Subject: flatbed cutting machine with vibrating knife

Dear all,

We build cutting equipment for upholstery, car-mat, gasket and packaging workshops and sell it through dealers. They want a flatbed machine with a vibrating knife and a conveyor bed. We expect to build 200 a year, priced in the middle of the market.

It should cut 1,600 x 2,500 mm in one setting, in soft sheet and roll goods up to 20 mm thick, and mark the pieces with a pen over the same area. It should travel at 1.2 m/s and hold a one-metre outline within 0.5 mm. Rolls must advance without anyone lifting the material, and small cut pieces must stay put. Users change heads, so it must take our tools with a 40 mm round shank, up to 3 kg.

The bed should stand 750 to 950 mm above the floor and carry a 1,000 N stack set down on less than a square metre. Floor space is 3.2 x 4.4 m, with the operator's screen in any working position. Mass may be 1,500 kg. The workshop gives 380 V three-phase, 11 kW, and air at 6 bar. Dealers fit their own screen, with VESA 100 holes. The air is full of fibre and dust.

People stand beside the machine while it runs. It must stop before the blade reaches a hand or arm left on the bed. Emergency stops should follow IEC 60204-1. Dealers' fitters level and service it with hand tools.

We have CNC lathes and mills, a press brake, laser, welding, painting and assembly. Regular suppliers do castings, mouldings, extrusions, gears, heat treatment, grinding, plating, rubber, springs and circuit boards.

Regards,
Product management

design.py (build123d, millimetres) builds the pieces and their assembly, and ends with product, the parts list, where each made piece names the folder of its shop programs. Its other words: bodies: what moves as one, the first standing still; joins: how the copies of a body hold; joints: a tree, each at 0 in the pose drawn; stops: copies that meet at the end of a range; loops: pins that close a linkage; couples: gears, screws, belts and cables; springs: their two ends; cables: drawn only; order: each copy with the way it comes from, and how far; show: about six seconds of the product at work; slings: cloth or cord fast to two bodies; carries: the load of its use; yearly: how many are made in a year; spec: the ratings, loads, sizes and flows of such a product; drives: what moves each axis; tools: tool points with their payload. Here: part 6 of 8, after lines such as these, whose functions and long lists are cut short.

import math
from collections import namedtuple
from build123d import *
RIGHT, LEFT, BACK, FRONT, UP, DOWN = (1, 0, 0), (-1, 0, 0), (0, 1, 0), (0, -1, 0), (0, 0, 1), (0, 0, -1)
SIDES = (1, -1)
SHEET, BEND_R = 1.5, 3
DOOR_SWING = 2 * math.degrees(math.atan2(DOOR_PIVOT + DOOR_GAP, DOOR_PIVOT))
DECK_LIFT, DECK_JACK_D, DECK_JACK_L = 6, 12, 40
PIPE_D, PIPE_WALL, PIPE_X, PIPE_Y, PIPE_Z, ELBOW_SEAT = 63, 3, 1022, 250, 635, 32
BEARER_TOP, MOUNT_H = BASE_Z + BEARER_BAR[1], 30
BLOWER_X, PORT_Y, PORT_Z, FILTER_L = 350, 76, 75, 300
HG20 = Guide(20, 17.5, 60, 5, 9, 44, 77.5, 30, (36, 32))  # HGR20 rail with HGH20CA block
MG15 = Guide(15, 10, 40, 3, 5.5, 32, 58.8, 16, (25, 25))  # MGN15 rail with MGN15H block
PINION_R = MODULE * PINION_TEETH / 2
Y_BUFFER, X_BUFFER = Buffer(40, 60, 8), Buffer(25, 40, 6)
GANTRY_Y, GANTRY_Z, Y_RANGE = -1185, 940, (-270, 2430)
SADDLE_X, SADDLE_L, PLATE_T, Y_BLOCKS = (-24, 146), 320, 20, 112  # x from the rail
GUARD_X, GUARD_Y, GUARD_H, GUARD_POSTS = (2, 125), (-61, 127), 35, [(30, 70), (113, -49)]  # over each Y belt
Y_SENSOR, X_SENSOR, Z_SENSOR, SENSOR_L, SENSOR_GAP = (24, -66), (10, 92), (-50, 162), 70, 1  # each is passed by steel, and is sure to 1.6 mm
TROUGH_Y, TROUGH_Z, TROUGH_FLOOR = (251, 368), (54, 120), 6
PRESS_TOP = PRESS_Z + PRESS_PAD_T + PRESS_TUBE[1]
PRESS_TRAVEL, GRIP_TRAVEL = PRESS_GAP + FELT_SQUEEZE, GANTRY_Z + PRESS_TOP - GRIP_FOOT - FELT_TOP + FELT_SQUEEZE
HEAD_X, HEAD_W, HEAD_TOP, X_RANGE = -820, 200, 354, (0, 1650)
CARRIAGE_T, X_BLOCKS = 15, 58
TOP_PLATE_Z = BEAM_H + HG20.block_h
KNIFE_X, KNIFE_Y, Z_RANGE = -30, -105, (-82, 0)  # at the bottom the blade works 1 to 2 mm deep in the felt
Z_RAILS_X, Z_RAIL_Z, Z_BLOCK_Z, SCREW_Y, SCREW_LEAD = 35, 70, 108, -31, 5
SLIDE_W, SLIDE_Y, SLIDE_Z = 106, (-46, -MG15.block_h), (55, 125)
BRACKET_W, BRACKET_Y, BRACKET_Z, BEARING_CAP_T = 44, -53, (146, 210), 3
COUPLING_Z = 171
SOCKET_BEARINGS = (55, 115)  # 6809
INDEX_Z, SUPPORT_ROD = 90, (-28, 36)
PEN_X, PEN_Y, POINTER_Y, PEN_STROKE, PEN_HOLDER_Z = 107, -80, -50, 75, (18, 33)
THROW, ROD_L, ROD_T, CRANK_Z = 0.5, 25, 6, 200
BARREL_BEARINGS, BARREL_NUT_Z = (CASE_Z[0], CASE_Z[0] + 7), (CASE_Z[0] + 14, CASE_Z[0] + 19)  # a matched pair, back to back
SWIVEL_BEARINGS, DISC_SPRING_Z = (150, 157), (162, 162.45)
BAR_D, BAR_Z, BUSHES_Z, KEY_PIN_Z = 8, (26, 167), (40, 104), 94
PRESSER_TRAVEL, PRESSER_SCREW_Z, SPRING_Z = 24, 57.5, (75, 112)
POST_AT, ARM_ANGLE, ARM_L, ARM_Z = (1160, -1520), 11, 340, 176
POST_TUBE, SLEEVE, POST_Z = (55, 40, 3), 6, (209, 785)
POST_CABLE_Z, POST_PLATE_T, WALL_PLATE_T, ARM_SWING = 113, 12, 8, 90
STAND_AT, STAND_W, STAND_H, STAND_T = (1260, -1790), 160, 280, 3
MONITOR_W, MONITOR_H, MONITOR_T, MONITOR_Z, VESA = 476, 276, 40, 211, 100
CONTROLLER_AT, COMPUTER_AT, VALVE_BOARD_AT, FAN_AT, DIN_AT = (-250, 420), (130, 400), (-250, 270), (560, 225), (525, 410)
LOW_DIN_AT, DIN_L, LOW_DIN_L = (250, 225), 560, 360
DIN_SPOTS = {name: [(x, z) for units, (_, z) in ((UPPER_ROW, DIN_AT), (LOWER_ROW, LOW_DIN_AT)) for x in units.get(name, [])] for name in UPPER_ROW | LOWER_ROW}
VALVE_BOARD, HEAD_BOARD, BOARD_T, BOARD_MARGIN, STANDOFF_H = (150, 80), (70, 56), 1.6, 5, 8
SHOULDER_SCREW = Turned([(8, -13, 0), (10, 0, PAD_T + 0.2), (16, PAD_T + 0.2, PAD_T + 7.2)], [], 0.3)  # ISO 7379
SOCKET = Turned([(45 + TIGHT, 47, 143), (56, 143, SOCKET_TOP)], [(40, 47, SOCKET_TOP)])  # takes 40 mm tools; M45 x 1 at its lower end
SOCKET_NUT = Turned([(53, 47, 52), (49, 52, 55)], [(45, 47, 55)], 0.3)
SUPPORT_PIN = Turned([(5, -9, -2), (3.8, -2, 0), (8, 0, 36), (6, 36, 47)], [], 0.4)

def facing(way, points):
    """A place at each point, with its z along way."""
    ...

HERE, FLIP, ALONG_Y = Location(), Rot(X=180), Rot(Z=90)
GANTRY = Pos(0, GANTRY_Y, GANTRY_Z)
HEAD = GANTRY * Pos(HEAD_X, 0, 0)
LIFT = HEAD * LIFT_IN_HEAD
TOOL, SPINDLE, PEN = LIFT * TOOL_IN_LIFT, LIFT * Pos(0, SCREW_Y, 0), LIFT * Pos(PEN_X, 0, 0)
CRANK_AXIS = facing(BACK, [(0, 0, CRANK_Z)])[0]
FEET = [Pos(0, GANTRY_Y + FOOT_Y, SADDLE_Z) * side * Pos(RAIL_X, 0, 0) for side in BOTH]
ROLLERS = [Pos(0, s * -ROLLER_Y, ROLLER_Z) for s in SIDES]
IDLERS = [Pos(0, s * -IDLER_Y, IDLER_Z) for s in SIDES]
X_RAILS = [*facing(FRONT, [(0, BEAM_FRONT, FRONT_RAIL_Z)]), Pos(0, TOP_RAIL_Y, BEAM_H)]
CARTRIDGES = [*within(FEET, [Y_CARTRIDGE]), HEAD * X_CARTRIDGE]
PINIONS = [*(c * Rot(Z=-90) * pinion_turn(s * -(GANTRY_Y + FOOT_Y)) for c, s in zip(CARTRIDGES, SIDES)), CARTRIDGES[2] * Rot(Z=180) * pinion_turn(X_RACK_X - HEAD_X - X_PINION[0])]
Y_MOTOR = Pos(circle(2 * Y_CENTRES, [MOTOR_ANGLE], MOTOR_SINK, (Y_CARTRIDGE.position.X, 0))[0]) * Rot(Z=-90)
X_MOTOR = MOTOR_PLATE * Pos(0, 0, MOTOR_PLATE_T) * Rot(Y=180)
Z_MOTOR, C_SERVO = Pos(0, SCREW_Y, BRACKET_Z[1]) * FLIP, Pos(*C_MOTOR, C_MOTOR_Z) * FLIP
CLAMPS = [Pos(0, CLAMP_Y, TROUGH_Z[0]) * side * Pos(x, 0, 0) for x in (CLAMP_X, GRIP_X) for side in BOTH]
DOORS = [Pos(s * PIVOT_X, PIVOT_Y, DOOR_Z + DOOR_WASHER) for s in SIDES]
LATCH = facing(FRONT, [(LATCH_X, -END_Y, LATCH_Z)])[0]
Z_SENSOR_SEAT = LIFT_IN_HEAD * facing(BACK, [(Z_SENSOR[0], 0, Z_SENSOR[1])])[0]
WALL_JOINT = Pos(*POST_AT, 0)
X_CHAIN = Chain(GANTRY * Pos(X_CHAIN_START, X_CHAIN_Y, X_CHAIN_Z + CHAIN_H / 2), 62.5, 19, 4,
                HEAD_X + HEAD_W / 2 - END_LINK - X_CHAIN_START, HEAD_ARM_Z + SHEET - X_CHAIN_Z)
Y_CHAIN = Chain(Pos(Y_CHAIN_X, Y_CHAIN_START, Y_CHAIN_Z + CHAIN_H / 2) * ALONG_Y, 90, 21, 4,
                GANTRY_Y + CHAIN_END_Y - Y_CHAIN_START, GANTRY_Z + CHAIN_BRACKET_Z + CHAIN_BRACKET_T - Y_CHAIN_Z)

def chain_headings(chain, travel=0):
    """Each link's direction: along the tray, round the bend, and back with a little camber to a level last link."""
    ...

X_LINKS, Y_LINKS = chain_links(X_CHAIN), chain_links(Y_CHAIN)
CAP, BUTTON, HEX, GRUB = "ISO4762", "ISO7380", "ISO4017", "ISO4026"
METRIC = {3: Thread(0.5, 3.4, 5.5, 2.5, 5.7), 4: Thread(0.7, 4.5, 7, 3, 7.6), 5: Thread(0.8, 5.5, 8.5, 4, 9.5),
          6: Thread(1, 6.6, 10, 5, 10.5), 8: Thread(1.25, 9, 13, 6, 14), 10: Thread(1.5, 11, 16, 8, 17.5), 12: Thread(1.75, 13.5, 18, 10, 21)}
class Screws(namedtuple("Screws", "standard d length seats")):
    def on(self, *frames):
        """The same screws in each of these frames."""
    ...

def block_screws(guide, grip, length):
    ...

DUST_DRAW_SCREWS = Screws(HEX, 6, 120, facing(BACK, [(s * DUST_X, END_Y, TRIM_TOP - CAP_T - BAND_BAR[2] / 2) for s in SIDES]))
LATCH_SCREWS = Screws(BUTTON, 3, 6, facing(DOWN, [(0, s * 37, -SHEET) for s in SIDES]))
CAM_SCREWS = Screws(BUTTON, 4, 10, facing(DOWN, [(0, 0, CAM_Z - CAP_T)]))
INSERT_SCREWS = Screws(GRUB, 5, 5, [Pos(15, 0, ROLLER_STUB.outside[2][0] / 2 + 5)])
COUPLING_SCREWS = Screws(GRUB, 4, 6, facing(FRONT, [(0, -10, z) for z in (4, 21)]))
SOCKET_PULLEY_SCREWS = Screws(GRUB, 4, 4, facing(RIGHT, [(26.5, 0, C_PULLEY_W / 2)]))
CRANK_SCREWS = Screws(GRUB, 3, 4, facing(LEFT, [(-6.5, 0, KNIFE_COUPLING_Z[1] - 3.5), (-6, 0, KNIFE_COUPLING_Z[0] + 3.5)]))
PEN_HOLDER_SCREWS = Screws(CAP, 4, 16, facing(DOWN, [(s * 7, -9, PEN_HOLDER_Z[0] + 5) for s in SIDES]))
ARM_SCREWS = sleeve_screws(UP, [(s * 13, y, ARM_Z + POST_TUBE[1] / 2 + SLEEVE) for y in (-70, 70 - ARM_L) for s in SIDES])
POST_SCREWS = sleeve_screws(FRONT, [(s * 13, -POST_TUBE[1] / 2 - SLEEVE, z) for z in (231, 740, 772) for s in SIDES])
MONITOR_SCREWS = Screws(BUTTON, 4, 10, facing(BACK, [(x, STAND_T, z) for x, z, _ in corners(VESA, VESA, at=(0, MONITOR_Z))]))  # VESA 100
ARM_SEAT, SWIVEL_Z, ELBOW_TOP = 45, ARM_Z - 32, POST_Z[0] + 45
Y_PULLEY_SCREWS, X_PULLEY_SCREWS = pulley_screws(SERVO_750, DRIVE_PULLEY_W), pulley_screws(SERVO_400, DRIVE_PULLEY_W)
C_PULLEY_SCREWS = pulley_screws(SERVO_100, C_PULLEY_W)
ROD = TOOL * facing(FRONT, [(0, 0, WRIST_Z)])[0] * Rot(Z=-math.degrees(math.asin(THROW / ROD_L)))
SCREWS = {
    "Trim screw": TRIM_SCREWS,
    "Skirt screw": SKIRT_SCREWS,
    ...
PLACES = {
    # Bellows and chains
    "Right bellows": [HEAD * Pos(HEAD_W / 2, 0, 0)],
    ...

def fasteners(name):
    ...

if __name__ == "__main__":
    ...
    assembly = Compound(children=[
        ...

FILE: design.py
        *fasteners("Press bar screw"),  # Press bar screw
        *fasteners("Press guide screw"),  # Press guide screw
        *fasteners("Anvil screw"),  # Anvil screw
        *fasteners("Grip guide screw"),  # Grip guide screw
        *fasteners("Top plate screw"),  # Top plate screw
        *fasteners("Carriage screw"),  # Carriage screw
        *fasteners("Corner screw"),  # Corner screw
        *fasteners("Pillar screw"),  # Pillar screw
        *fasteners("Head cover screw"),  # Head cover screw
        *fasteners("Hood screw"),  # Hood screw
        *fasteners("Lift bracket screw"),  # Lift bracket screw
        *fasteners("Bearing cap screw"),  # Bearing cap screw
        *fasteners("Slide screw"),  # Slide screw
        *fasteners("Ball nut screw"),  # Ball nut screw
        *fasteners("Flag screw"),  # Flag screw
        *fasteners("Coupling set screw"),  # Coupling set screw
        *fasteners("Holder screw"),  # Holder screw
        *fasteners("Holder cap screw"),  # Holder cap screw
        *fasteners("Turn bracket screw"),  # Turn bracket screw
        *fasteners("Socket set screw"),  # Socket set screw
        *fasteners("Tool lock screw"),  # Tool lock screw
        *fasteners("Pen cylinder screw"),  # Pen cylinder screw
        *fasteners("Pen holder screw"),  # Pen holder screw
        *fasteners("Pen screw"),  # Pen screw
        *fasteners("Fork screw"),  # Fork screw
        *fasteners("Knife motor screw"),  # Knife motor screw
        *fasteners("Crank cover screw"),  # Crank cover screw
        *fasteners("Crank set screw"),  # Crank set screw
        *fasteners("Driver box screw"),  # Driver box screw
        *fasteners("Lid screw"),  # Lid screw
        *fasteners("Blade set screw"),  # Blade set screw
        *fasteners("Presser stop screw"),  # Presser stop screw
    ])

# ---------------------------------------------------------------- materials and finishes
STEEL, SHEET_STEEL, FREE_STEEL = "mild steel S235", "steel DC01", "free-cutting steel 11SMnPb30"
PLATE_ALLOY, SHEET_ALLOY, PROFILE_ALLOY = "aluminium 6061-T6", "aluminium 5052-H32", "aluminium 6063-T6"
WHITE, GREEN, DARK, FRAME_GREY, SILVER = "#f2f1f3 paint", "#13755f paint", "#303236 paint", "#2a2b2e paint", "#b9bbbf paint"


def made(folder, material, finish):
    return {"folder": folder, "material": material, "finish": finish}


def bought(name, finish, material, grams=None, threads=None):
    return {"bought": name, "finish": finish, "material": material} | ({"grams": grams} if grams else {}) | ({"threads": threads} if threads else {})


def point(place, *at):
    return [round(v, 3) for v in (place * Pos(*(at or (0, 0, 0)))).position]


def direction(place, way):
    return [round(v, 4) for v in (place * Pos(*way)).position - place.position]


def thread(is_male, d, pitch, place, start, end):
    return {"male": is_male, "d": d, "pitch": pitch, "from": point(place, 0, 0, start), "to": point(place, 0, 0, end)}


def male(d, start, end, pitch=None):
    return [thread(True, d, pitch or METRIC[d].pitch, HERE, start, end)]


def female(screws, start, end):
    """A bought part's tapped holes, between two depths under the screws' seats."""
    return [thread(False, screws.d, METRIC[screws.d].pitch, seat, -start, -end) for seat in screws.seats]


def block_threads(guide):
    return female(block_screws(guide, 0, 0), 0, guide.screw + 1.5)


PIECES = {
    # Bellows and chains
    "Right bellows": bought("pleated way bellows 190 x 156, 42 folds, right", "black cloth", "fabric"),
    "Left bellows": bought("pleated way bellows 190 x 156, 42 folds, left", "black cloth", "fabric"),
    "X link": bought("cable chain link 34 x 67, pitch 62.5, R75", "black plastic", "PA6"),
    "Y link": bought("cable chain link 34 x 67, pitch 90, R110", "black plastic", "PA6"),
    "Chain end": bought("cable chain end link 34 x 67", "black plastic", "PA6"),
    # Frame
    "Base rail": made("base_rail", STEEL, FRAME_GREY),
    "Tie": made("tie", STEEL, FRAME_GREY),
    "Bearer": made("bearer", STEEL, FRAME_GREY),
    "Leg": made("leg", STEEL, FRAME_GREY),
    "Foot plate": made("foot_plate", STEEL, FRAME_GREY),
    "Side beam": made("side_beam", STEEL, FRAME_GREY),
    "Cross beam": made("cross_beam", STEEL, FRAME_GREY),
    "Way guard": made("way_guard", SHEET_STEEL, FRAME_GREY),
    "End rail": made("end_rail", STEEL, FRAME_GREY),
    "Outrigger": made("outrigger", STEEL, FRAME_GREY),
    "Rail pad": made("rail_pad", STEEL, FRAME_GREY),
    "Rack pad": made("rack_pad", STEEL, FRAME_GREY),
    "Bearing pad": made("bearing_pad", STEEL, "zinc steel"),
    "Draw block": made("draw_block", STEEL, "zinc steel"),
    "Draw lug": made("draw_lug", STEEL, FRAME_GREY),
    "Post stub": made("post_stub", STEEL, FRAME_GREY),
    "Post plate": made("post_plate", STEEL, FRAME_GREY),
    "Manifold": made("manifold", STEEL, FRAME_GREY),
    "Manifold cap": made("manifold_cap", STEEL, FRAME_GREY),
    "Levelling foot": bought("levelling foot M20, base 90", "zinc steel", "steel", threads=male(20, 30, 110, 2.5)),
    "Foot nut": {"bought": "ISO4035 M20"},
    # Vacuum
    "Deck floor": made("deck_floor", SHEET_ALLOY, "aluminium"),
    "Deck side": made("deck_side", PROFILE_ALLOY, "aluminium"),
    "Deck end": made("deck_end", PROFILE_ALLOY, "aluminium"),
    "Deck rib": made("deck_rib", SHEET_ALLOY, "aluminium"),
    "Deck post": made("deck_post", PLATE_ALLOY, "aluminium"),
    "Deck plate": made("deck_plate", SHEET_ALLOY, "aluminium"),
    "Deck jack": bought("hollow levelling screw M12 x 40, bore 5.5", "zinc steel", "steel", threads=male(DECK_JACK_D, 0, DECK_JACK_L)),
    "Zone valve": bought("vacuum angle valve DN50 with face seal, solenoid 24 V 8 W", "grey plastic", "PVC", 1100),
    "Valve seal": made("valve_seal", "rubber EPDM", "black rubber"),
    "Relief valve": bought("vacuum relief valve DN50 with face seal, 0.3 bar", "aluminium", "aluminium", 600),
    "Cross pipe": made("cross_pipe", "PVC", "grey plastic"),
    "Drop pipe": made("drop_pipe", "PVC", "grey plastic"),
    "Side pipe": made("side_pipe", "PVC", "grey plastic"),
    "Inlet pipe": made("inlet_pipe", "PVC", "grey plastic"),
    "Pipe elbow": bought("PVC elbow 63, solvent sockets", "grey plastic", "PVC"),
    "Pipe clip": bought("pipe saddle 63", "black plastic", "PP"),
    "Blower": bought("side-channel blower 380 V 7.5 kW", "aluminium", "aluminium", 78000),
    "Air filter": bought("vacuum filter 63 with union, paper cartridge and clipped lid", "black paint", "steel", 4500, male(PIPE_D, -20, 0, 2)),
    "Filter lid": bought("vacuum filter 63 with union, paper cartridge and clipped lid", "black paint", "steel", 400),
    "Silencer": bought("angle silencer 63 with union", "zinc steel", "steel", 3800, male(PIPE_D, -20, 0, 2)),
    "Blower hose": bought("wire-reinforced silicone hose for 63 mm spigots, 200 C", "#b5482a plastic", "silicone"),
    "Hose clip": bought("worm-drive hose clamp DIN 3017, 60 to 80", "steel", "stainless steel"),
    "Rubber mount": bought("anti-vibration bobbin 40 x 30, M8", "black rubber", "steel", 60, male(8, -12, 0) + male(8, MOUNT_H, MOUNT_H + 16)),
    "Mount nut": {"bought": "ISO4032 M8"},
    # Conveyor
    "Roller tube": made("roller_tube", STEEL, SILVER),
    "Roller disc": made("roller_disc", STEEL, SILVER),
    "Roller stub": made("roller_stub", STEEL, SILVER),
    "Pillow block": bought("pillow block bearing UCP206", "black paint", "cast iron", 1000),
    "Pillow insert": bought("pillow block bearing UCP206", "steel", "steel", threads=female(INSERT_SCREWS, 0, 5)),
    "Pillow washer": bought("heavy washer DIN 7349, 13 x 30 x 6", "zinc steel", "steel"),
    "Shoulder screw": bought("shoulder screw ISO 7379 10 x 8, M8", "blackened steel", "steel", threads=male(*SHOULDER_SCREW.outside[0])),
    "Jack nut": {"bought": "ISO4032 M10"},
    "Idler shell": bought("conveyor roller 60 x 3 with sealed bearings, axle 20", "zinc steel", "steel", 7800),
    "Idler axle": bought("conveyor roller 60 x 3 with sealed bearings, axle 20", "steel", "steel", 4300),
    "Idler bracket": made("idler_bracket", STEEL, "zinc steel"),
    "Felt": bought("porous felt conveyor belt 1740 x 4, glued endless", "#9a99a3 felt", "felt", 26000),
    # Covers
    "Front panel": made("front_panel", SHEET_STEEL, WHITE),
    "Rear panel": made("rear_panel", SHEET_STEEL, WHITE),
    "Exhaust stub": made("exhaust_stub", STEEL, WHITE),
    "Filter hatch": made("filter_hatch", SHEET_STEEL, WHITE),
    "Hatch nut": {"bought": "CLINCH M4"},
    "Corner ledge": made("corner_ledge", SHEET_STEEL, WHITE),
    "End band": made("end_band", SHEET_STEEL, DARK),
    "Surround": made("surround", SHEET_STEEL, GREEN),
    "Rear surround": made("rear_surround", SHEET_STEEL, GREEN),
    "Corner cap": made("corner_cap", STEEL, GREEN),
    "Side cover": made("side_cover", SHEET_STEEL, GREEN),
    "Cover stay": made("cover_stay", STEEL, "zinc steel"),
    "Panel rib": made("panel_rib", STEEL, DARK),
    "Right panel": made("right_panel", SHEET_STEEL, DARK),
    "Left panel": made("left_panel", SHEET_STEEL, DARK),
    "Skirt": made("skirt", SHEET_STEEL, WHITE),
    "Post skirt": made("post_skirt", SHEET_STEEL, WHITE),
    "Air skirt": made("air_skirt", SHEET_STEEL, WHITE),
    "Skirt ledge": made("skirt_ledge", SHEET_STEEL, WHITE),
    "Weld bush": made("weld_bush", STEEL, WHITE),
    "Dust band": bought("two-ply polyester belting 140 x 1.5, PVC-coated, 8 N/mm at 1 %, ends punched", "black rubber", "fabric", 870),
    "Band clamp": made("band_clamp", STEEL, DARK),
    "Band bar": made("band_bar", STEEL, GREEN),
    "Chain tray": made("chain_tray", SHEET_STEEL, DARK),
    "Tray gusset": made("tray_gusset", STEEL, DARK),
    "Air regulator": bought("filter-regulator-oiler G1/4 with gauge", "#8f9aa6 plastic", "aluminium", 550),
    "Air valves": bought("two 5/2 solenoid valves 24 V 3 W on a manifold", "aluminium", "aluminium", 500),
    "Dump valve": bought("3/2 dump valve G1/4, vents without current, solenoid 24 V 3 W", "aluminium", "aluminium", 220),
    "Air nut": {"bought": "CLINCH M4"},
    # Doors and electrical bay
    "Bay": made("bay", SHEET_STEEL, WHITE),
    "Bay end": made("bay_end", SHEET_STEEL, WHITE),
    "Mullion": made("mullion", STEEL, WHITE),
    "Right door": made("right_door", SHEET_STEEL, WHITE),
    "Left door": made("left_door", SHEET_STEEL, WHITE),
    "Door tab": made("door_tab", STEEL, WHITE),
    "Vent mat": bought("filter mat G3, 130 x 130, in a self-adhesive slide-in frame", "black plastic", "foam", 25),
    "Hinge pin": made("hinge_pin", FREE_STEEL, "zinc steel"),
    "Hinge washer": {"bought": "NYLON M6"},
    "Hinge clip": {"bought": "DIN6799 5", "flexible": True},
    "Magnet": {"bought": "MAGNET 10x10"},
    "Latch": bought("cabinet cam lock 28 x 88 with detent", "black plastic", "zinc", 130, female(LATCH_SCREWS, SHEET, 7.5)),
    "Latch handle": bought("cabinet cam lock 28 x 88 with detent", "black plastic", "zinc", 60, female(CAM_SCREWS, 0.3, 11)),
    "Latch cam": made("latch_cam", STEEL, "zinc steel"),
    "Y drive": bought("servo amplifier 220 V 750 W with dynamic braking", "dark grey plastic", "ABS", 1300),
    "X drive": bought("servo amplifier 220 V 400 W with dynamic braking", "dark grey plastic", "ABS", 900),
    "Head drive": bought("servo amplifier 220 V 100 W with brake output", "dark grey plastic", "ABS", 800),
    "Controller": bought("six-axis cutter controller 24 V 20 W", "black paint", "steel", 1100),
    "Computer": bought("fanless industrial computer 24 V 40 W", "aluminium", "aluminium", 1900),
    "DIN rail": bought("DIN rail 35 x 7.5 x 560", "zinc steel", "steel"),
    "Low DIN rail": bought("DIN rail 35 x 7.5 x 360", "zinc steel", "steel"),
    "Terminal strip": bought("clip-on terminal blocks 6 mm2 with earth blocks", "grey plastic", "PA6", 400),
    "Power supply": bought("clip-on power supply 220 V to 24 V 480 W", "aluminium", "aluminium", 1500),
    "Safety relay": bought("clip-on two-channel safety relay 24 V with monitored reset, instant contacts and contacts delayed by 0.2 s", "yellow plastic", "PA6", 200),
    "Contactor": bought("clip-on three-pole contactor 380 V 25 A with mirror contact, coil 24 V", "white plastic", "PA6", 450),
    "Breaker": bought("clip-on circuit breaker 380 V 32 A, four poles", "white plastic", "PA6", 480),
    "Branch breaker": bought("clip-on circuit breaker 220 V 16 A", "white plastic", "PA6", 120),
    "Overload trip": bought("clip-on thermal overload breaker 380 V 13 to 18 A", "white plastic", "PA6", 280),
    "Fuse block": bought("clip-on fuse block 24 V, six ways", "grey plastic", "PA6", 130),
    "Beam relay": bought("clip-on self-testing safety relay for six light beams, 24 V", "yellow plastic", "PA6", 200),
    "Blower relay": bought("clip-on interface relay 6 A, coil 24 V", "grey plastic", "PA6", 60),
    "Bay nut": {"bought": "CLINCH M4"},
    "Small nut": {"bought": "CLINCH M3"},
    "Fan": bought("fan 120 x 25, 24 V 4 W", "black plastic", "PBT-GF30", 160),
    "Fan guard": bought("finger grille 120", "black plastic", "ABS"),
    "Valve board": made("valve_board", "FR4", "green plastic"),
    "Head board": made("head_board", "FR4", "green plastic"),
    "Standoff": bought("hexagon spacer M3 x 8, male-female", "brass", "brass", threads=male(3, -6, 0) + female(Screws(CAP, 3, 6, [Pos(0, 0, STANDOFF_H)]), 0, 6)),
    "Earth nut": {"bought": "CLINCH M5"},
    "Earth lock washer": bought("toothed lock washer DIN 6798 5.3", "zinc steel", "steel"),
    "Small grommet": bought("rubber cable grommet 22", "black rubber", "rubber"),
    "Grommet": bought("rubber cable grommet 56", "black rubber", "rubber"),
    "Stop button": bought("emergency stop switch 22 mm, two break contacts", "red plastic", "PA6", 35, male(22, -12, 0, 1)),
    "Reset button": bought("push-button switch 22 mm, one make contact", "#8d8f99 plastic", "PA6", 25, male(22, -12, 0, 1)),
    "Main switch": bought("rotary main switch 380 V 32 A", "red plastic", "PA6", 110, male(22, -12, 0, 1)),
    "Mains gland": bought("cable gland M25 x 1.5", "black plastic", "PA6", threads=male(25, -8, 0, 1.5)),
    "Gland nut": bought("gland lock nut M25 x 1.5", "brass", "brass", threads=[thread(False, 25, 1.5, HERE, -SHEET, -SHEET - 4)]),
    "Knife plug": bought("keyed four-pin circular plug and socket, 10 A", "chrome", "zinc", 45, male(22, -12, 0, 1)),
    "Panel nut": bought("panel nut M22 x 1", "black plastic", "PA6", threads=[thread(False, 22, 1, HERE, -SHEET, -SHEET - 4)]),
    # Monitor post
    "Wall joint": bought("support-arm wall joint with friction brake", WHITE, "aluminium"),
    "Wall joint head": bought("support-arm wall joint with friction brake", WHITE, "aluminium", threads=female(ARM_SCREWS, 0, SLEEVE)[:2]),
    "Post elbow": bought("support-arm elbow", WHITE, "aluminium", threads=female(ARM_SCREWS.on(Pos(0, ARM_L, 0)), 0, SLEEVE)[2:] + female(POST_SCREWS, 0, SLEEVE)[:2]),
    "Post coupling": bought("support-arm housing coupling", WHITE, "aluminium", threads=female(POST_SCREWS, 0, SLEEVE)[2:]),
    "Arm tube": made("arm_tube", STEEL, WHITE),
    "Post tube": made("post_tube", STEEL, WHITE),
    "Keyboard tray": made("keyboard_tray", STEEL, WHITE),
    "Tray nut": {"bought": "CLINCH M5"},
    "Console": made("console", SHEET_STEEL, WHITE),
    "Monitor stand": made("monitor_stand", SHEET_STEEL, WHITE),
    "Touch panel": bought("touch panel 8 inch, 24 V 6 W", "#8d8f99 plastic", "ABS", 450),
    "Monitor": bought("monitor 19.5 inch, 24 V 20 W, VESA 100", "black plastic", "ABS", 2200, female(MONITOR_SCREWS.on(Pos(0, 0, -MONITOR_Z)), STAND_T, 12)),
    # Guides and rack drives: right, left, head
    "Y rail": bought("linear rail HGR20 x 3180", "steel", "steel"),
    "X rail": bought("linear rail HGR20 x 1960", "steel", "steel"),
    "Z rail": bought("linear rail MGN15 x 150", "steel", "steel"),
    "Y block": bought("linear ball guide block HGH20CA", "steel", "steel", 300, block_threads(HG20)),
    "X block": bought("linear ball guide block HGH20CA", "steel", "steel", 300, block_threads(HG20)),
    "Z block": bought("linear ball guide block MGN15H", "steel", "steel", 92, block_threads(MG15)),
    "Y rack": bought("hardened gear rack module 1.5, 20 x 20 x 2940", "blackened steel", "steel"),
    "X rack": bought("hardened gear rack module 1.5, 20 x 20 x 1800", "blackened steel", "steel"),
    "Buffer": bought("cellular polyurethane buffer 40 x 60, M8, 70 J at 42 mm", "black rubber", "rubber", threads=male(Y_BUFFER.stud, -10, 0)),
    "X buffer": bought("polyurethane buffer 25 x 40, M6, 25 J at 16 mm", "black rubber", "rubber", threads=male(X_BUFFER.stud, -10, 0)),
    "Y stop": made("y_stop", STEEL, "zinc steel"),
    "Mirrored Y stop": made("mirrored_y_stop", STEEL, "zinc steel"),
    "X stop": made("x_stop", PLATE_ALLOY, "aluminium"),
    "Striker": made("striker", PLATE_ALLOY, "aluminium"),
    "Limit dog": made("limit_dog", STEEL, "zinc steel"),
    "Cartridge": made("cartridge", PLATE_ALLOY, "aluminium"),
    "Pinion shaft": made("pinion_shaft", "alloy steel 42CrMo4", "blackened steel"),
    "Pinion bearing outer": {"bought": "BEARING 6002"},
    "Pinion bearing inner": {"bought": "BEARING 6002"},
    "Cartridge clip": bought("circlip DIN 472 32", "blackened steel", "spring steel") | {"flexible": True},
    "Bearing spacer": made("bearing_spacer", FREE_STEEL, "blackened steel"),
    "Pulley spacer": made("pulley_spacer", FREE_STEEL, "blackened steel"),
    "Key": bought("parallel key DIN 6885 5 x 5 x 16", "steel", "steel"),
    "Large pulley": bought("timing pulley 60-5M-15, bore 15", "aluminium", "aluminium"),
    "Y large pulley": bought("timing pulley 72-5M-15, bore 15", "aluminium", "aluminium"),
    "Pulley washer": made("pulley_washer", FREE_STEEL, "blackened steel"),
    "Drive belt": bought("timing belt 425-5M-15", "black rubber", "rubber"),
    "Y belt": bought("timing belt 470-5M-15", "black rubber", "rubber"),
    "Y pulley": bought("timing pulley 24-5M-15, bore 19", "steel", "steel", threads=female(Y_PULLEY_SCREWS, -2.5, 4)),
    "X pulley": bought("timing pulley 20-5M-15, bore 14", "steel", "steel", threads=female(X_PULLEY_SCREWS, -2, 4)),
    "Y motor": bought("servo motor 80 mm, 220 V 750 W, 2.4 N m, 17-bit encoder", "black paint", "aluminium", 1900),
    "Y rotor": bought("servo motor 80 mm, 220 V 750 W, 2.4 N m, 17-bit encoder", "steel", "steel", 700),
    "X motor": bought("servo motor 60 mm, 220 V 400 W, 1.27 N m, 17-bit encoder", "black paint", "aluminium", 950),
    "X rotor": bought("servo motor 60 mm, 220 V 400 W, 1.27 N m, 17-bit encoder", "steel", "steel", 350),
    "Home sensor": bought("inductive proximity sensor M8 x 70, 24 V", "chrome", "brass", 20, male(8, 0, SENSOR_L, 1)),
    "Sensor nut": bought("sensor lock nut M8 x 1", "chrome", "brass", threads=[thread(False, 8, 1, HERE, 0, 4)]),
    # Gantry
    "Saddle": made("saddle", PLATE_ALLOY, "aluminium"),
    "Slot washer": {"bought": "ISO7089 M6"},
    "Slot nut": {"bought": "ISO4032 M6"},
    "Belt guard": made("belt_guard", SHEET_STEEL, DARK),
    "Band shoe": made("band_shoe", "acetal (POM)", "black plastic"),
    "Guard post": bought("hexagon spacer M4 x 35, male-female", "zinc steel", "steel", threads=male(4, -8, 0) + [thread(False, 4, 0.7, HERE, GUARD_H, GUARD_H - 8)]),
    "Cheek": made("cheek", PLATE_ALLOY, WHITE),
    "Cheek dowel": {"bought": "ISO2338 6x16"},
    "Foot cover": made("foot_cover", SHEET_STEEL, WHITE),
    "Beam": made("beam", PROFILE_ALLOY, "aluminium"),
    "End plate": made("end_plate", PLATE_ALLOY, WHITE),
    "End cover": made("end_cover", SHEET_STEEL, WHITE),
    "Sensor arm": made("sensor_arm", PROFILE_ALLOY, GREEN),
    "Mirrored sensor arm": made("mirrored_sensor_arm", PROFILE_ALLOY, GREEN),
    "Sensor arm cap": made("sensor_arm_cap", SHEET_ALLOY, GREEN),
    "Safety eye": bought("flat infrared through-beam sensor with test input, 24 V", "black plastic", "ABS", 5),
    "Eye bar": made("eye_bar", STEEL, "black paint"),
    "Eye carrier": made("eye_carrier", STEEL, "zinc steel"),
    "Eye window": bought("panel lens 8, bonded in", "clear", "PC"),
    "Chain trough": made("chain_trough", PROFILE_ALLOY, "aluminium"),
    "Chain bracket": made("chain_bracket", SHEET_STEEL, WHITE),
    "Clamp cylinder": bought("compact air cylinder 32 x 40", "aluminium", "aluminium", 220),
    "Clamp piston": bought("compact air cylinder 32 x 40", "chrome", "steel", 80, female(Screws(CAP, 8, 13, facing(DOWN, [(0, 0, PRESS_TOP - TROUGH_Z[0])])), 0, 13)),
    "Press bar": made("press_bar", PROFILE_ALLOY, "aluminium"),
    "Press pad": made("press_pad", "rubber NBR", "black rubber"),
    "Press guide": bought("flanged plain guide bush 16 x 28 x 70, lined with graphite bronze", "steel", "steel"),
    "Press rod": bought("hardened linear shaft 16 x 72, one end tapped M8", "chrome", "steel", threads=[thread(False, 8, 1.25, HERE, 0, 16)]),
    "Press regulator": bought("miniature air regulator with free return, set to 1.5 bar", "black plastic", "aluminium", 90),
    "Grip foot": bought("hard rubber buffer 25 x 25, M8, 90 Shore A", "black rubber", "rubber", threads=male(8, 0, 10)),
    "Felt anvil": made("felt_anvil", STEEL, "zinc steel"),
    "Grip guide": made("grip_guide", PLATE_ALLOY, "aluminium"),
    # Head
    "Carriage plate": made("carriage_plate", PLATE_ALLOY, "aluminium"),
    "Top plate": made("top_plate", PLATE_ALLOY, "aluminium"),
    "Motor pillar": made("motor_pillar", PLATE_ALLOY, "aluminium"),
    "Motor plate": made("motor_plate", PLATE_ALLOY, "aluminium"),
    "Head cover": made("head_cover", SHEET_STEEL, WHITE),
    "Head side": made("head_side", SHEET_STEEL, WHITE),
    "Head lid": made("head_lid", SHEET_STEEL, WHITE),
    "Head back": made("head_back", SHEET_STEEL, WHITE),
    "Chain nut": {"bought": "CLINCH M5"},
    "Hood": made("hood", SHEET_STEEL, GREEN),
    "Hood side": made("hood_side", SHEET_STEEL, GREEN),
    "Lift bracket": made("lift_bracket", PLATE_ALLOY, "aluminium"),
    "Bearing cap": made("bearing_cap", STEEL, "zinc steel"),
    "Screw bearing outer": bought("angular contact ball bearing 708", "steel", "steel"),
    "Screw bearing inner": bought("angular contact ball bearing 708", "steel", "steel"),
    "Ball screw": bought("ball screw SFU1205 with nut and end collar", "steel", "steel", threads=male(8, BRACKET_Z[0] + 13, COUPLING_Z + 9, 1)),
    "Ball nut": bought("ball screw SFU1205 with nut and end collar", "steel", "steel"),
    "Screw lock nut": bought("bearing lock nut M8 x 1", "blackened steel", "steel", threads=[thread(False, 8, 1, HERE, 0, 9)]),
    "Coupling": bought("jaw coupling 20 x 25, bores 8", "aluminium", "aluminium", threads=female(COUPLING_SCREWS, 0, 6)),
    "Z motor": bought("servo motor 40 mm with 24 V brake, 220 V 100 W, 0.32 N m, 17-bit encoder", "black paint", "aluminium", 530),
    "Z rotor": bought("servo motor 40 mm with 24 V brake, 220 V 100 W, 0.32 N m, 17-bit encoder", "steel", "steel", 140),
    "Lift slide": made("lift_slide", PLATE_ALLOY, "aluminium"),
    "Z flag": made("z_flag", SHEET_STEEL, "zinc steel"),
    "Z stop": bought("hexagon spacer M6 x 16, male-female", "zinc steel", "steel", threads=male(6, -12, 0)),
    "Tool holder": made("tool_holder", PLATE_ALLOY, "aluminium"),
    "Holder cap": made("holder_cap", STEEL, "zinc steel"),
    "Socket": made("socket", "steel C45", "nickel"),
    "Socket bearing outer": bought("sealed ball bearing 6809", "steel", "steel"),
    "Socket bearing inner": bought("sealed ball bearing 6809", "steel", "steel"),
    "Socket spacer": made("socket_spacer", FREE_STEEL, "blackened steel"),
    "Socket ring": made("socket_ring", FREE_STEEL, "blackened steel"),
    "Socket nut": made("socket_nut", FREE_STEEL, "blackened steel"),
    "Index pin": {"bought": "ISO2338 3x8"},
    "Socket pulley": bought("timing pulley 60-3M-10, bore 45", "aluminium", "aluminium", threads=female(SOCKET_PULLEY_SCREWS, -0.5, 4)),
    "C pulley": bought("timing pulley 20-3M-10, bore 8", "steel", "steel", threads=female(C_PULLEY_SCREWS, 0, 4)),
    "C belt": bought("timing belt 315-3M-10", "black rubber", "rubber"),
    "C motor": bought("servo motor 40 mm, 220 V 100 W, 0.32 N m, 17-bit encoder", "black paint", "aluminium", 360),
    "C rotor": bought("servo motor 40 mm, 220 V 100 W, 0.32 N m, 17-bit encoder", "steel", "steel", 100),
    "Turn motor bracket": made("turn_motor_bracket", PLATE_ALLOY, "aluminium"),
    "Turn bracket washer": {"bought": "ISO7089 M4"},
    "Index sensor": bought("inductive proximity sensor M5 x 18, 24 V", "chrome", "brass", 2, male(5, 0, 18, 0.5)),
    "Index sensor nut": bought("sensor lock nut M5 x 0.5", "chrome", "brass", threads=[thread(False, 5, 0.5, HERE, 0, 2.5)]),
    "Support rod": made("support_rod", FREE_STEEL, "zinc steel"),
    "Pen cylinder": bought("twin-rod air cylinder 10 x 75", "aluminium", "aluminium", 200),
    "Pen piston": bought("twin-rod air cylinder 10 x 75", "chrome", "steel", 70, female(PEN_HOLDER_SCREWS, 10, 18)),
    "Pen holder": made("pen_holder", PLATE_ALLOY, "aluminium"),
    "Pen": bought("spring-loaded plotter pen, 12 mm shank", "chrome", "aluminium", 30),
    "Cross pointer": bought("cross-line laser module 12 x 50, 24 V 5 mW", "black paint", "aluminium", 15),
    # Oscillating knife
    "Barrel": made("barrel", "aluminium 7075-T6", "aluminium"),
    "Guide bush": bought("sintered bronze bush 8 x 12 x 12", "bronze", "sintered bronze"),
    "Barrel bearing outer": bought("angular contact ball bearing 71806, matched for 100 N of preload", "steel", "steel"),
    "Barrel bearing inner": bought("angular contact ball bearing 71806, matched for 100 N of preload", "steel", "steel"),
    "Barrel nut": made("barrel_nut", FREE_STEEL, "blackened steel"),
    "Blade bar": made("blade_bar", "steel C45", "steel"),
    "Key pin": bought("hardened dowel pin ISO 8734, 3 x 14", "steel", "steel"),
    "Blade": bought("high-speed steel oscillating blade 38 x 6.3 x 0.63", "steel", "steel"),
    "Blade collar": made("blade_collar", "steel C45", "blackened steel"),
    "Yoke": made("yoke", "aluminium 7075-T6", "aluminium"),
    "Swivel bearing outer": bought("angular contact ball bearing 724", "steel", "steel"),
    "Swivel bearing inner": bought("angular contact ball bearing 724", "steel", "steel"),
    "Wrist pin": bought("hardened dowel pin ISO 8734, 4 x 18", "steel", "steel"),
    "Wrist bush": bought("sintered bronze bush 4 x 7 x 6", "bronze", "sintered bronze"),
    "Swivel spring": bought("disc spring DIN 2093 A 8, 8 x 4.2 x 0.4, free height 0.6", "blackened steel", "spring steel") | {"flexible": True},
    "Swivel nut": {"bought": "ISO4032 M4"},
    "Connecting rod": made("connecting_rod", "aluminium 7075-T6", "aluminium"),
    "Crank bearing outer": bought("shielded ball bearing 606", "steel", "steel"),
    "Crank bearing inner": bought("shielded ball bearing 606", "steel", "steel"),
    "Crank": made("crank", "alloy steel 42CrMo4", "blackened steel"),
    "Main bearing outer": {"bought": "BEARING 6000"},
    "Main bearing inner": {"bought": "BEARING 6000"},
    "Cover bearing outer": {"bought": "BEARING 624"},
    "Cover bearing inner": {"bought": "BEARING 624"},
    "Crank housing": made("crank_housing", PLATE_ALLOY, "aluminium"),
    "Fork plate": made("fork_plate", SHEET_STEEL, "zinc steel"),
    "Crank cover": made("crank_cover", PLATE_ALLOY, "aluminium"),
    "Knife coupling": bought("jaw coupling 14 x 22, bores 5", "aluminium", "aluminium", threads=female(CRANK_SCREWS, 0, 3.5)),
    "Motor spacer": made("motor_spacer", PLATE_ALLOY, "black anodised aluminium"),
    "Knife motor": bought("brushless motor 36 mm, 24 V 80 W, 18000 rpm", "black paint", "aluminium", 190),
    "Knife rotor": bought("brushless motor 36 mm, 24 V 80 W, 18000 rpm", "steel", "steel", 55),
    "Driver box": made("driver_box", PLATE_ALLOY, "aluminium"),
    "Driver lid": made("driver_lid", SHEET_ALLOY, "aluminium"),
    "Knife driver": bought("brushless driver module 24 V 10 A, on heat-conducting tape", "green plastic", "aluminium", 25),
    "Knife gland": {"bought": "GLAND M12"},
    "Presser cap": made("presser_cap", "brass C360", "brass"),
    "Presser bush": bought("polymer plain bearing 22 x 24 x 10", "dark grey plastic", "PA6"),
    "Presser spring": made("presser_spring", "spring steel", "steel"),
    **{name: {"bought": f"{s.standard} M{s.d}x{s.length}"} for name, s in SCREWS.items()},
}
PIECES["Blower"]["threads"] = [thread(False, PIPE_D, 2, port, 0, -25) for port in facing(RIGHT, [(0, s * PORT_Y, PORT_Z) for s in SIDES])]
PIECES["Band draw screw"] = bought("fully threaded hexagon screw DIN 933 M6 x 120", "zinc steel", "steel", threads=male(DUST_DRAW_SCREWS.d, -DUST_DRAW_SCREWS.length, 0))
PIECES["Socket"]["threads"] = male(45, SOCKET.outside[0][1], SOCKET_BEARINGS[0], 1)
PIECES["Socket nut"]["threads"] = [thread(False, 45, 1, HERE, *SOCKET_NUT.inside[0][1:])]
PIECES["Barrel"]["threads"] = male(30, *BARREL_NUT_Z, 1)
PIECES["Barrel nut"]["threads"] = [thread(False, 30, 1, HERE, *BARREL_NUT_Z)]
PIECES["Blade bar"]["threads"] = male(4, DISC_SPRING_Z[0], BAR_Z[1])
PIECES["Saddle"]["threads"] = [thread(False, 8, 1, Pos(*Y_SENSOR), 0, PLATE_T)]
PIECES["Top plate"]["threads"] = [thread(False, 8, 1, Pos(*X_SENSOR, TOP_PLATE_Z), 0, PLATE_T)]
PIECES["Carriage plate"]["threads"] = [thread(False, 8, 1, Z_SENSOR_SEAT, 0, CARRIAGE_T)]
PIECES["Support rod"]["threads"] = male(*SUPPORT_PIN.outside[0])
PIECES["Tool holder"]["threads"] = [thread(False, 5, 0.8, Pos(*SUPPORT_ROD, SLIDE_Z[1]), 0, -11)]


def every(*pieces):
    return [f"{name}-{k + 1}" for name in pieces for k in range(len(PLACES[name]))]


def share(k, count, *pieces):
    """The k-th of count equal shares of each piece's copies."""
    return [copy for name in pieces for copy in every(name)[k * len(PLACES[name]) // count:(k + 1) * len(PLACES[name]) // count]]


def some(name, *numbers):
    return [f"{name}-{k}" for k in numbers]


def earth_stud(k):
    return [f"Earth lock washer-{k}", f"Earth stud-{k}"]


def joined(how, many, to):
    """Joins equal shares of many to each of the copies in to."""
    return [[copy, to[k * len(to) // len(many)], how] for k, copy in enumerate(many)]


def bridged(many, to):
    return [[a, b, "weld"] for a in many for b in to]


SKIRTS = ["Post skirt-1", "Skirt-1", "Air skirt-1", "Skirt-2"]
SENSOR_ARMS = [f"{name}-{k}" for k in (1, 2) for name in ("Sensor arm", "Mirrored sensor arm")]
UPPER_UNITS, LOWER_UNITS = ([f"{name}-{k}" for name, spots in DIN_SPOTS.items() for k, (_, z) in enumerate(spots, 1) if z == level] for _, level in (DIN_AT, LOW_DIN_AT))
JOINS = [
    # MIG welds of the frame
    *bridged(every("Tie", "Bearer"), every("Base rail")), *bridged(every("Cross beam", "End rail"), every("Side beam")),
    *(j for name in ("Leg", "Foot plate") for j in joined("weld", every(name), every("Base rail"))),
    *(j for name in ("Leg", "Rail pad", "Rack pad") for j in joined("weld", every(name), every("Side beam"))),
    *joined("weld", every("Outrigger"), ["Side beam-1", "Base rail-1", "Side beam-2", "Base rail-2"]),
    *bridged(["Post stub-1"], ["Base rail-1", "Post plate-1"]),
    *bridged(every("Manifold cap") + some("Cross beam", 2, 3, 4), ["Manifold-1"]),
    *bridged(every("Way guard"), every("Cross beam")), *joined("weld", every("Draw lug"), every("Side beam")), *joined("weld", every("Draw block"), every("Bearing pad")),
    # Each deck zone is bonded with epoxy, face down on a surface plate, so that no weld warps it
    *(j for name in ("Deck side", "Deck end", "Deck rib", "Deck post") for skin in ("Deck floor", "Deck plate") for j in joined("glue", every(name), every(skin))),
    *joined("glue", every("Valve seal"), every("Deck floor")),
    # TIG welds of the rollers and covers
    *joined("weld", every("Roller disc"), every("Roller tube")), *joined("weld", every("Roller stub"), every("Roller disc")),
    *joined("weld", every("Corner ledge"), every("Front panel", "Rear panel")), *joined("weld", every("Corner cap"), every("Surround", "Rear surround")),
    *joined("weld", some("Band bar", 2, 3), some("Corner cap", 1, 2)), ["Exhaust stub-1", "Rear panel-1", "weld"],
    *joined("weld", every("Skirt ledge"), SKIRTS), *joined("weld", every("Weld bush")[:12], SKIRTS), *joined("weld", every("Weld bush")[12:20], every("End cover")),
    *bridged(every("Tray gusset"), every("Left panel", "Chain tray")), ["Mullion-1", "Bay-1", "weld"],
    *joined("weld", some("Weld bush", 21, 22), every("Right door", "Left door")), *joined("glue", every("Vent mat"), every("Right door", "Left door")),
    *bridged(every("Panel rib"), ["Left panel-1"]), ["Door tab-1", "Left door-1", "weld"],
    *bridged(every("Console", "Monitor stand"), ["Keyboard tray-1"]), *bridged(every("Head back", "Head side"), ["Head cover-1"]), ["Head back-1", "Head side-1", "weld"],
    *bridged(every("Hood side"), ["Hood-1"]),
    *joined("weld", every("Sensor arm cap"), SENSOR_ARMS), *joined("glue", every("Eye window"), SENSOR_ARMS),
    # The pipes are solvent-cemented in their elbows, and bonded with sealant in the manifold. Two hoses let the blower shake, and come off
    *joined("glue", ["Manifold-1", *some("Pipe elbow", 1, 1, 2, 2, 3)], every("Cross pipe", "Drop pipe", "Side pipe")), ["Pipe elbow-3", "Inlet pipe-1", "glue"],
    *joined("press", every("Air filter", "Inlet pipe", "Silencer", "Exhaust stub"), every("Blower hose")), *joined("clamp", every("Hose clip"), every("Blower hose")),
    *joined("glue", every("Magnet"), ["Mullion-1"]), ["Press pad-1", "Press bar-1", "glue"],
    ["Knife driver-1", "Driver box-1", "glue"],  # heat-conducting adhesive tape
    *joined("glue", ["End plate-1", "Carriage plate-1", "Head cover-1", "End plate-2", "Carriage plate-1", "Head side-1"], every("Right bellows", "Left bellows")),
    *joined("clamp", UPPER_UNITS, ["DIN rail-1"]), *joined("clamp", LOWER_UNITS, ["Low DIN rail-1"]),  # by their own spring clips
    *joined("press", every("Grommet"), ["Bay-1"] * 3 + ["Left panel-1"] + ["Chain trough-1"] * 2),
    *joined("press", every("Air nut"), ["Air skirt-1"]), *joined("press", every("Chain nut"), every("Head back", "Chain tray") + every("Chain bracket") * 3),
    *joined("press", every("Tray nut"), ["Keyboard tray-1"]), *joined("press", every("Hatch nut"), every("Rear panel", "Head side")), *joined("press", every("Earth nut"), every("Bay", "Rear panel")),
    *joined("press", every("Bay nut"), ["Bay-1"]), *joined("press", every("Small nut"), every("Bay", "Console")), *joined("press", every("Small grommet"), every("Post stub", "Monitor stand")),
    *joined("snap", every("Hinge clip", "Cartridge clip"), every("Hinge pin", "Cartridge")),
    *joined("press", every("Cheek dowel")[:12], every("Cheek")), *joined("press", every("Cheek dowel")[12:], some("Cheek", 2, 4)),
    *joined("glue", every("Crank bearing inner", "Cover bearing inner"), ["Crank-1"]),  # slid on with retaining compound, so that no press force passes through the balls
    *joined("glue", every("Swivel bearing inner"), ["Blade bar-1"]),  # retaining compound sets under the disc spring's preload, and stops fretting
    *(j for a, b in (("Pinion bearing outer", "Cartridge"), ("Pinion bearing inner", "Pinion shaft"), ("Screw bearing outer", "Lift bracket"), ("Screw bearing inner", "Ball screw"),
                     ("Socket bearing outer", "Tool holder"), ("Socket bearing inner", "Socket"), ("Index pin", "Barrel"), ("Barrel bearing inner", "Barrel"),
                     ("Swivel bearing outer", "Yoke"), ("Wrist bush", "Connecting rod"), ("Wrist pin", "Yoke"),
                     ("Main bearing inner", "Crank"), ("Presser bush", "Presser cap"),
                     ("Crank bearing outer", "Connecting rod"), ("Guide bush", "Barrel"), ("Key pin", "Blade bar"))
      for j in joined("press", every(a), every(b))),
]

WHEELS, BELTS = every("Y large pulley", "Large pulley"), every("Y belt", "Drive belt")
CARTRIDGE_FIXED = ("Cartridge", "Pinion bearing outer", "Cartridge clip")
CARTRIDGE_TURNING = ("Pinion shaft", "Pinion bearing inner", "Bearing spacer", "Pulley spacer", "Key", "Pulley washer", "Pulley screw")
BODIES = {
    "frame": [],
    **{f"{end} roller": share(k, 2, "Roller tube", "Roller disc", "Roller stub", "Pillow insert", "Insert set screw") for k, end in enumerate(("front", "rear"))},
    "front idler": ["Idler shell-1"],
    "rear idler": ["Idler shell-2"],
    "right door": every("Right door", "Latch", "Latch screw") + share(0, 2, "Vent mat") + ["Weld bush-21", *earth_stud(6)],
    "left door": every("Left door", "Door tab") + share(1, 2, "Vent mat") + ["Weld bush-22", *earth_stud(7)],
    "monitor arm": every("Wall joint head", "Arm tube", "Post elbow", "Post tube", "Post coupling", "Keyboard tray", "Console", "Monitor stand", "Touch panel", "Monitor",
                         "Arm set screw", "Post set screw", "Tray screw", "Tray nut", "Monitor screw", "Touch panel screw")
    + share(1, 2, "Small nut", "Small grommet") + ["Stop button-1", "Reset button-1", *some("Panel nut", 1, 6)],
    "latch": every("Latch handle", "Latch cam", "Cam screw"),
    "gantry": every("Beam", "Saddle", "Cheek", "Foot cover", "End plate", "End cover", "Sensor arm", "Mirrored sensor arm", "Sensor arm cap", "Safety eye", "Chain trough",
                    "Chain bracket", "Clamp cylinder", "Felt anvil", "Y block", "Y motor", "X rail", "X rack", "Right bellows", "Left bellows",
                    "Belt guard", "Guard post", "Guard screw", "Slot nut", "Y belt", "Band shoe", "Shoe screw", "Cheek dowel", "X stop", "X buffer",
                    "Eye bar", "Eye carrier", "Eye screw", "Eye window", "Press guide", "Press guide screw", "Grip guide", "Grip guide screw", "Press regulator",
                    "X rail screw", "X rack screw", "Saddle screw", "Cheek screw", "Beam screw", "Foot cover screw", "Y cartridge screw", "Y motor screw",
                    "End plate screw", "Trough screw", "Sensor arm screw", "End cover screw", "Chain bracket screw", "Cylinder screw", "Anvil screw")
    + share(0, 3, *CARTRIDGE_FIXED) + share(1, 3, *CARTRIDGE_FIXED) + every("Weld bush")[12:20]
    + share(2, 3, "Limit dog", "Dog screw") + some("Grommet", 5, 6) + every("Chain nut")[4:] + every("Slot washer")[:8] + earth_stud(4)
    + some("Chain end", 1, 4) + share(0, 2, "Home sensor", "Sensor nut", "X stop screw") + some("Air screw", 7, 8) + some("Y chain screw", 3, 4) + some("X chain screw", 1, 2),
    **{f"{name} pinion": share(k, 3, *CARTRIDGE_TURNING) + [WHEELS[k]] for k, name in enumerate(("right", "left", "x"))},

    **{f"{name} rotor": share(k, 2, "Y rotor", "Y pulley", "Y set screw") for k, name in enumerate(("right", "left"))},
    "x rotor": every("X rotor", "X pulley", "X set screw"),
    "feed clamp": every("Press bar", "Press pad", "Press rod", "Press bar screw") + some("Clamp piston", 1, 2),
    "right grip": ["Clamp piston-3", "Grip foot-1"],
    "left grip": ["Clamp piston-4", "Grip foot-2"],
    "carriage": every("Carriage plate", "Top plate", "Motor pillar", "Motor plate", "Head cover", "Head side", "Head back", "Hood", "Hood side", "Lift bracket", "Bearing cap",
                      "Screw bearing outer", "X block", "X motor", "Z motor", "Z rail", "Pen cylinder", "Head board", "Knife plug",
                      "Top plate screw", "Carriage screw", "Corner screw", "Pillar screw", "Head cover screw", "Hood screw", "Lift bracket screw", "Bearing cap screw",
                      "X cartridge screw", "X motor screw", "Z motor screw", "Z rail screw", "Pen cylinder screw",
                      "Drive belt", "Striker", "Z stop", "Head lid") + share(1, 2, "Hatch nut", "Hatch screw", "X stop screw")
    + share(2, 3, *CARTRIDGE_FIXED) + share(1, 2, "Standoff", "Board screw", "Home sensor", "Sensor nut", "X chain screw") + some("Chain nut", 1, 2) + ["Panel nut-4", "Chain end-2"]
    + every("Slot washer")[8:] + earth_stud(5),
    "lift screw": every("Ball screw", "Screw bearing inner", "Screw lock nut", "Coupling", "Coupling set screw", "Z rotor"),
    "lift": every("Lift slide", "Z block", "Ball nut", "Tool holder", "Holder cap", "Socket bearing outer", "Turn motor bracket", "C motor", "C belt", "Index sensor", "Support rod",
                  "Crank housing", "Barrel bearing outer", "Fork plate", "Crank cover", "Knife motor", "Driver box", "Driver lid", "Knife driver", "Knife gland",
                  "Z flag", "Flag screw", "Index sensor nut", "Motor spacer", "Slide screw", "Ball nut screw", "Holder screw", "Holder cap screw", "Turn bracket screw", "C motor screw",
                  "Turn bracket washer", "Main bearing outer", "Cover bearing outer", "Fork screw", "Knife motor screw", "Crank cover screw", "Driver box screw", "Lid screw"),
    "c rotor": every("C rotor", "C pulley", "C set screw"),
    "socket": every("Socket", "Socket bearing inner", "Socket spacer", "Socket ring", "Socket nut", "Socket pulley", "Socket set screw", "Tool lock screw",
                    "Barrel", "Guide bush", "Barrel bearing inner", "Barrel nut", "Index pin", "Presser spring"),
    "blade": every("Blade bar", "Blade", "Blade collar", "Blade set screw", "Key pin", "Swivel bearing inner", "Swivel spring", "Swivel nut"),
    "yoke": every("Yoke", "Swivel bearing outer", "Wrist pin"),
    "rod": every("Connecting rod", "Wrist bush", "Crank bearing outer"),
    "crank": every("Crank", "Crank bearing inner", "Main bearing inner", "Cover bearing inner", "Knife coupling", "Crank set screw", "Knife rotor"),
    "presser": every("Presser cap", "Presser bush", "Presser stop screw"),
    "pen": every("Pen piston", "Pen holder", "Pen", "Cross pointer", "Pen holder screw", "Pen screw"),
    **{copy.lower(): [copy] for copy in every("X link", "Y link")},
}
X_CARRIERS = ["gantry", *(copy.lower() for copy in every("X link")), "carriage"]
Y_CARRIERS = ["frame", *(copy.lower() for copy in every("Y link")), "gantry"]


def joint(name, kind, on, moves, place, axis, reach=None, **words):
    return {"name": name, "type": kind, "on": on, "moves": moves, "at": point(place), "axis": axis, **({"range": reach} if reach else {}), **words}


def wheel(name, on, place, axis=UP):
    return joint(name, "hinge", on, name, place, axis)


def chain_turns(chain, travel=0):
    headings = chain_headings(chain, travel)
    return [b - a for a, b in zip(headings, headings[1:])]


def chain_joints(chain, links, carriers):
    """Each link folds one way, from straight to 48 degrees."""
    return [joint(body, "hinge", before, body, link, direction(link, FRONT), (-turn, 48 - turn), limp=True)
            for before, body, link, turn in zip(carriers, carriers[1:-1], links[1:], chain_turns(chain))]


GRIPS = ("right grip", "left grip")
JOINTS = [
    joint("y", "slide", "frame", "gantry", FEET[0], BACK, Y_RANGE),
    joint("x", "slide", "gantry", "carriage", HEAD * X_RAILS[1], RIGHT, X_RANGE),
    joint("z", "slide", "carriage", "lift", SPINDLE * Pos(0, 0, Z_BLOCK_Z), UP, Z_RANGE),
    joint("c", "hinge", "lift", "socket", TOOL * Pos(0, 0, INDEX_Z), UP),
    joint("oscillation", "hinge", "lift", "crank", TOOL * CRANK_AXIS, BACK),
    joint("crank pin", "hinge", "crank", "rod", ROD * Pos(0, ROD_L, 0), BACK),
    joint("stroke", "slide", "socket", "blade", TOOL * Pos(0, 0, KEY_PIN_Z), UP, (-THROW - 0.01, THROW + 0.01)),
    joint("swivel", "hinge", "blade", "yoke", TOOL * Pos(0, 0, SWIVEL_BEARINGS[1]), UP),
    joint("presser", "slide", "socket", "presser", TOOL * Pos(0, 0, PRESSER_SCREW_Z), UP, (0, PRESSER_TRAVEL)),
    joint("pen", "slide", "carriage", "pen", PEN * Pos(0, -9, 100), UP, (-PEN_STROKE, 0)),
    joint("feed clamp", "slide", "gantry", "feed clamp", GANTRY * CLAMPS[0], UP, (-PRESS_TRAVEL, 0)),
    *(joint(name, "slide", "gantry", name, GANTRY * place, UP, (-GRIP_TRAVEL, 0)) for name, place in zip(GRIPS, CLAMPS[2:])),
    wheel("right pinion", "gantry", CARTRIDGES[0]), wheel("left pinion", "gantry", CARTRIDGES[1]), wheel("x pinion", "carriage", CARTRIDGES[2]),
    wheel("right rotor", "gantry", FEET[0] * Y_MOTOR), wheel("left rotor", "gantry", FEET[1] * Y_MOTOR), wheel("x rotor", "carriage", HEAD * X_MOTOR),
    wheel("lift screw", "carriage", SPINDLE * Pos(0, 0, BRACKET_Z[0])), wheel("c rotor", "lift", LIFT * C_SERVO),
    wheel("front roller", "frame", ROLLERS[0], RIGHT), wheel("rear roller", "frame", ROLLERS[1], RIGHT),
    wheel("front idler", "frame", IDLERS[0], RIGHT), wheel("rear idler", "frame", IDLERS[1], RIGHT),
    joint("right door", "hinge", "frame", "right door", DOORS[0], UP, (0, DOOR_SWING), after={"latch": 90}),
    joint("left door", "hinge", "frame", "left door", DOORS[1], DOWN, (0, DOOR_SWING), after={"latch": 90, "right door": 90}),
    joint("monitor arm", "hinge", "frame", "monitor arm", WALL_JOINT * Pos(0, 0, SWIVEL_Z), UP, (0, ARM_SWING), holds_by=["Wall joint-1", "Wall joint head-1"]),
    joint("latch", "hinge", "right door", "latch", LATCH, FRONT, holds_by=["Latch-1", "Latch handle-1"]),
    *chain_joints(X_CHAIN, X_LINKS, X_CARRIERS), *chain_joints(Y_CHAIN, Y_LINKS, Y_CARRIERS),
]
LOOPS = [
    *({"between": ["rod", "yoke"], "at": point(ROD, 0, 0, s), "axis": BACK} for s in SIDES),  # both sides of the wrist bush
    *({"between": carriers[-2:], "at": point(links[-1]), "axis": direction(links[-1], FRONT)} for links, carriers in ((X_LINKS, X_CARRIERS), (Y_LINKS, Y_CARRIERS))),
]

PINION_RATIO = math.degrees(1 / PINION_R)  # degrees a millimetre
COUPLES = [
    {"follows": "right pinion", "drive": "y", "ratio": PINION_RATIO, "between": ["Pinion shaft-1", "Y rack-1"]},
    {"follows": "left pinion", "drive": "y", "ratio": -PINION_RATIO, "between": ["Pinion shaft-2", "Y rack-2"]},
    {"follows": "x pinion", "drive": "x", "ratio": PINION_RATIO, "between": ["Pinion shaft-3", "X rack-1"]},
    {"follows": "right rotor", "drive": "right pinion", "between": ["Y pulley-1", WHEELS[0]], "belt": BELTS[0]},
    {"follows": "left rotor", "drive": "left pinion", "between": ["Y pulley-2", WHEELS[1]], "belt": BELTS[1]},
    {"follows": "x rotor", "drive": "x pinion", "between": ["X pulley-1", WHEELS[2]], "belt": BELTS[2]},
    {"follows": "lift screw", "drive": "z", "ratio": -360 / SCREW_LEAD, "between": ["Ball screw-1", "Ball nut-1"], "unit": True},
    {"follows": "c rotor", "drive": "c", "between": ["C pulley-1", "Socket pulley-1"], "belt": "C belt-1"},
    {"follows": "rear roller", "drive": "front roller", "between": ["Roller tube-2", "Roller tube-1"], "belt": "Felt-1"},
    {"follows": "front idler", "drive": "front roller", "between": ["Idler shell-1", "Roller tube-1"], "belt": "Felt-1"},
    {"follows": "rear idler", "drive": "front roller", "between": ["Idler shell-2", "Roller tube-1"], "belt": "Felt-1"},
]

# Rack forces: motor torque x 3 / pinion radius x 0.9. Cylinders at 6 bar: rated is their pull, peak their push; the four on the trough share a valve.
# The press bar pushes at 1.5 bar (rated) and lifts at 6 (peak), so the felt drags with about 160 N, which the two anvils alone can pull (290 N).
# y has two motors of 430 N that run in step, and the feed clamp two cylinders: each entry names the right one and gives the pair's force
DRIVES = [
    {"joint": "y", "by": ["Y motor-1", "Y rotor-1"], "rated": 860, "peak": 2580, "speed": 1200},
    {"joint": "x", "by": ["X motor-1", "X rotor-1"], "rated": 228, "peak": 680, "speed": 1200},
    {"joint": "z", "by": ["Z motor-1", "Z rotor-1"], "rated": 360, "peak": 1080, "speed": 250, "brake": True},
    {"joint": "c", "by": ["C motor-1", "C rotor-1"], "rated": 0.9, "peak": 2.7, "speed": 6000},
    {"joint": "oscillation", "by": ["Knife motor-1", "Knife rotor-1"], "rated": 0.04, "peak": 0.12, "speed": 108000},
    {"joint": "pen", "by": ["Pen cylinder-1", "Pen piston-1"], "rated": 60, "peak": 90, "speed": 200},
    {"joint": "feed clamp", "by": ["Clamp cylinder-1", "Clamp piston-1"], "rated": 240, "peak": 720, "speed": 100},
    *({"joint": name, "by": [f"Clamp cylinder-{k}", f"Clamp piston-{k}"], "rated": 360, "peak": 480, "speed": 100} for k, name in enumerate(GRIPS, 3)),
]


# ---------------------------------------------------------------- order of assembly
def put(copies, way=None, travel=60):
    copies = (every(copies) if copies in PLACES else [copies]) if isinstance(copies, str) else copies
    return {"put": copies, **({"from": list(way), "travel": travel} if way else {})}


def along(copies, *moves):
    """Brought in by several straight moves, listed from its place outward."""
    return {"put": copies, "path": moves}


def opposite(way):
    return tuple(-v for v in way)


def pairs(name, way, travel=60, run=None):
    """Copies that come from one side and the other, in runs of so many."""
    copies = every(name)
    run = run or len(copies) // 2
    return [put([c for k, c in enumerate(copies) if k // run % 2 == side], opposite(way) if side else way, travel) for side in (0, 1)]


def unit(name, steps, way, travel):
    """Built aside, then brought in."""
    return [{"group": name, "steps": steps}, put("@" + name, way, travel)]


def rings(name, k=1):
    return [f"{name} bearing outer-{k}", f"{name} bearing inner-{k}"]


def wound(copy):
    # The felt is threaded round its rollers and glued endless; the timing belts are endless, and slip over their pulleys with the motor slackened
    return {"put": [copy], "in_place": "wound"}


def earth_steps(k, way):
    return [put(copy, way) for copy in earth_stud(k)]


def cartridge_steps(k):
    own = lambda name: share(k, 3, name)
    return [put(own("Cartridge")), put(rings("Pinion", 2 * k + 1), UP), put(own("Bearing spacer"), UP), put(rings("Pinion", 2 * k + 2), UP),
            put(own("Cartridge clip"), UP), put(own("Pinion shaft"), DOWN, 90), put(own("Pulley spacer"), UP), put(own("Key"), Plane(PINIONS[k]).x_dir, 30)]


def pulley_steps(k):
    return [put(copy, UP) for copy in (WHEELS[k], *share(k, 3, "Pulley washer", "Pulley screw"))]


def motor_steps(axis, k, place):
    return [put([f"{axis} motor-{k}", f"{axis} rotor-{k}"]), put(f"{axis} pulley-{k}", Plane(place).z_dir), put(f"{axis} set screw-{k}", -Plane(place).x_dir)]


def cheek_steps(k):
    *lower, upper = every("Cheek dowel")[3 * k:3 * k + 3]
    for_eye_bar = [put(share(6 + k // 2, 8, "Cheek dowel"), (RIGHT, LEFT)[k // 2])] if k % 2 else []
    return [put(f"Cheek-{k + 1}"), put(lower, DOWN), put(upper, UP), *for_eye_bar]


def saddle_steps(k):
    own = lambda name: share(k, 2, name)
    return [put(own("Saddle")), *unit(f"cartridge {k + 1}", cartridge_steps(k), DOWN, 90), put(own("Y cartridge screw"), DOWN), *pulley_steps(k),
            *unit(f"y motor {k + 1}", motor_steps("Y", k + 1, FEET[k] * Y_MOTOR), DOWN, 120), put(share(k, 3, "Slot washer"), UP),
            put(own("Y motor screw"), DOWN, 150), put(own("Slot nut"), UP), wound(BELTS[k]),
            put(f"Home sensor-{k + 1}", UP, 100), put(f"Sensor nut-{k + 1}", DOWN),
            *(step for n in (2 * k, 2 * k + 1) for step in unit(f"cheek {n + 1}", cheek_steps(n), UP, 60)),
            put(own("Cheek screw"), DOWN), put(own("Band shoe"), UP), put(own("Shoe screw"), UP)]


def zone_steps(k):
    return [put(share(k, 8, "Deck plate")), *(put(share(k, 8, name), DOWN) for name in ("Deck rib", "Deck end", "Deck side", "Deck post", "Deck floor", "Deck jack", "Valve seal"))]


def door_steps(k):
    return [put(f"Weld bush-{21 + k}", BACK), *earth_steps(6 + k, BACK), put(share(k, 2, "Vent mat"), BACK)]


def roller_steps(k):
    ends = ((2 * k + 1, RIGHT), (2 * k + 2, LEFT))
    return [put(f"Roller tube-{k + 1}"), *(put(f"{name}-{n}", way, 90) for name in ("Roller disc", "Roller stub") for n, way in ends),
            *(put([f"Pillow block-{n}", f"Pillow insert-{n}"], way) for n, way in ends), put(share(k, 2, "Insert set screw"), UP)]
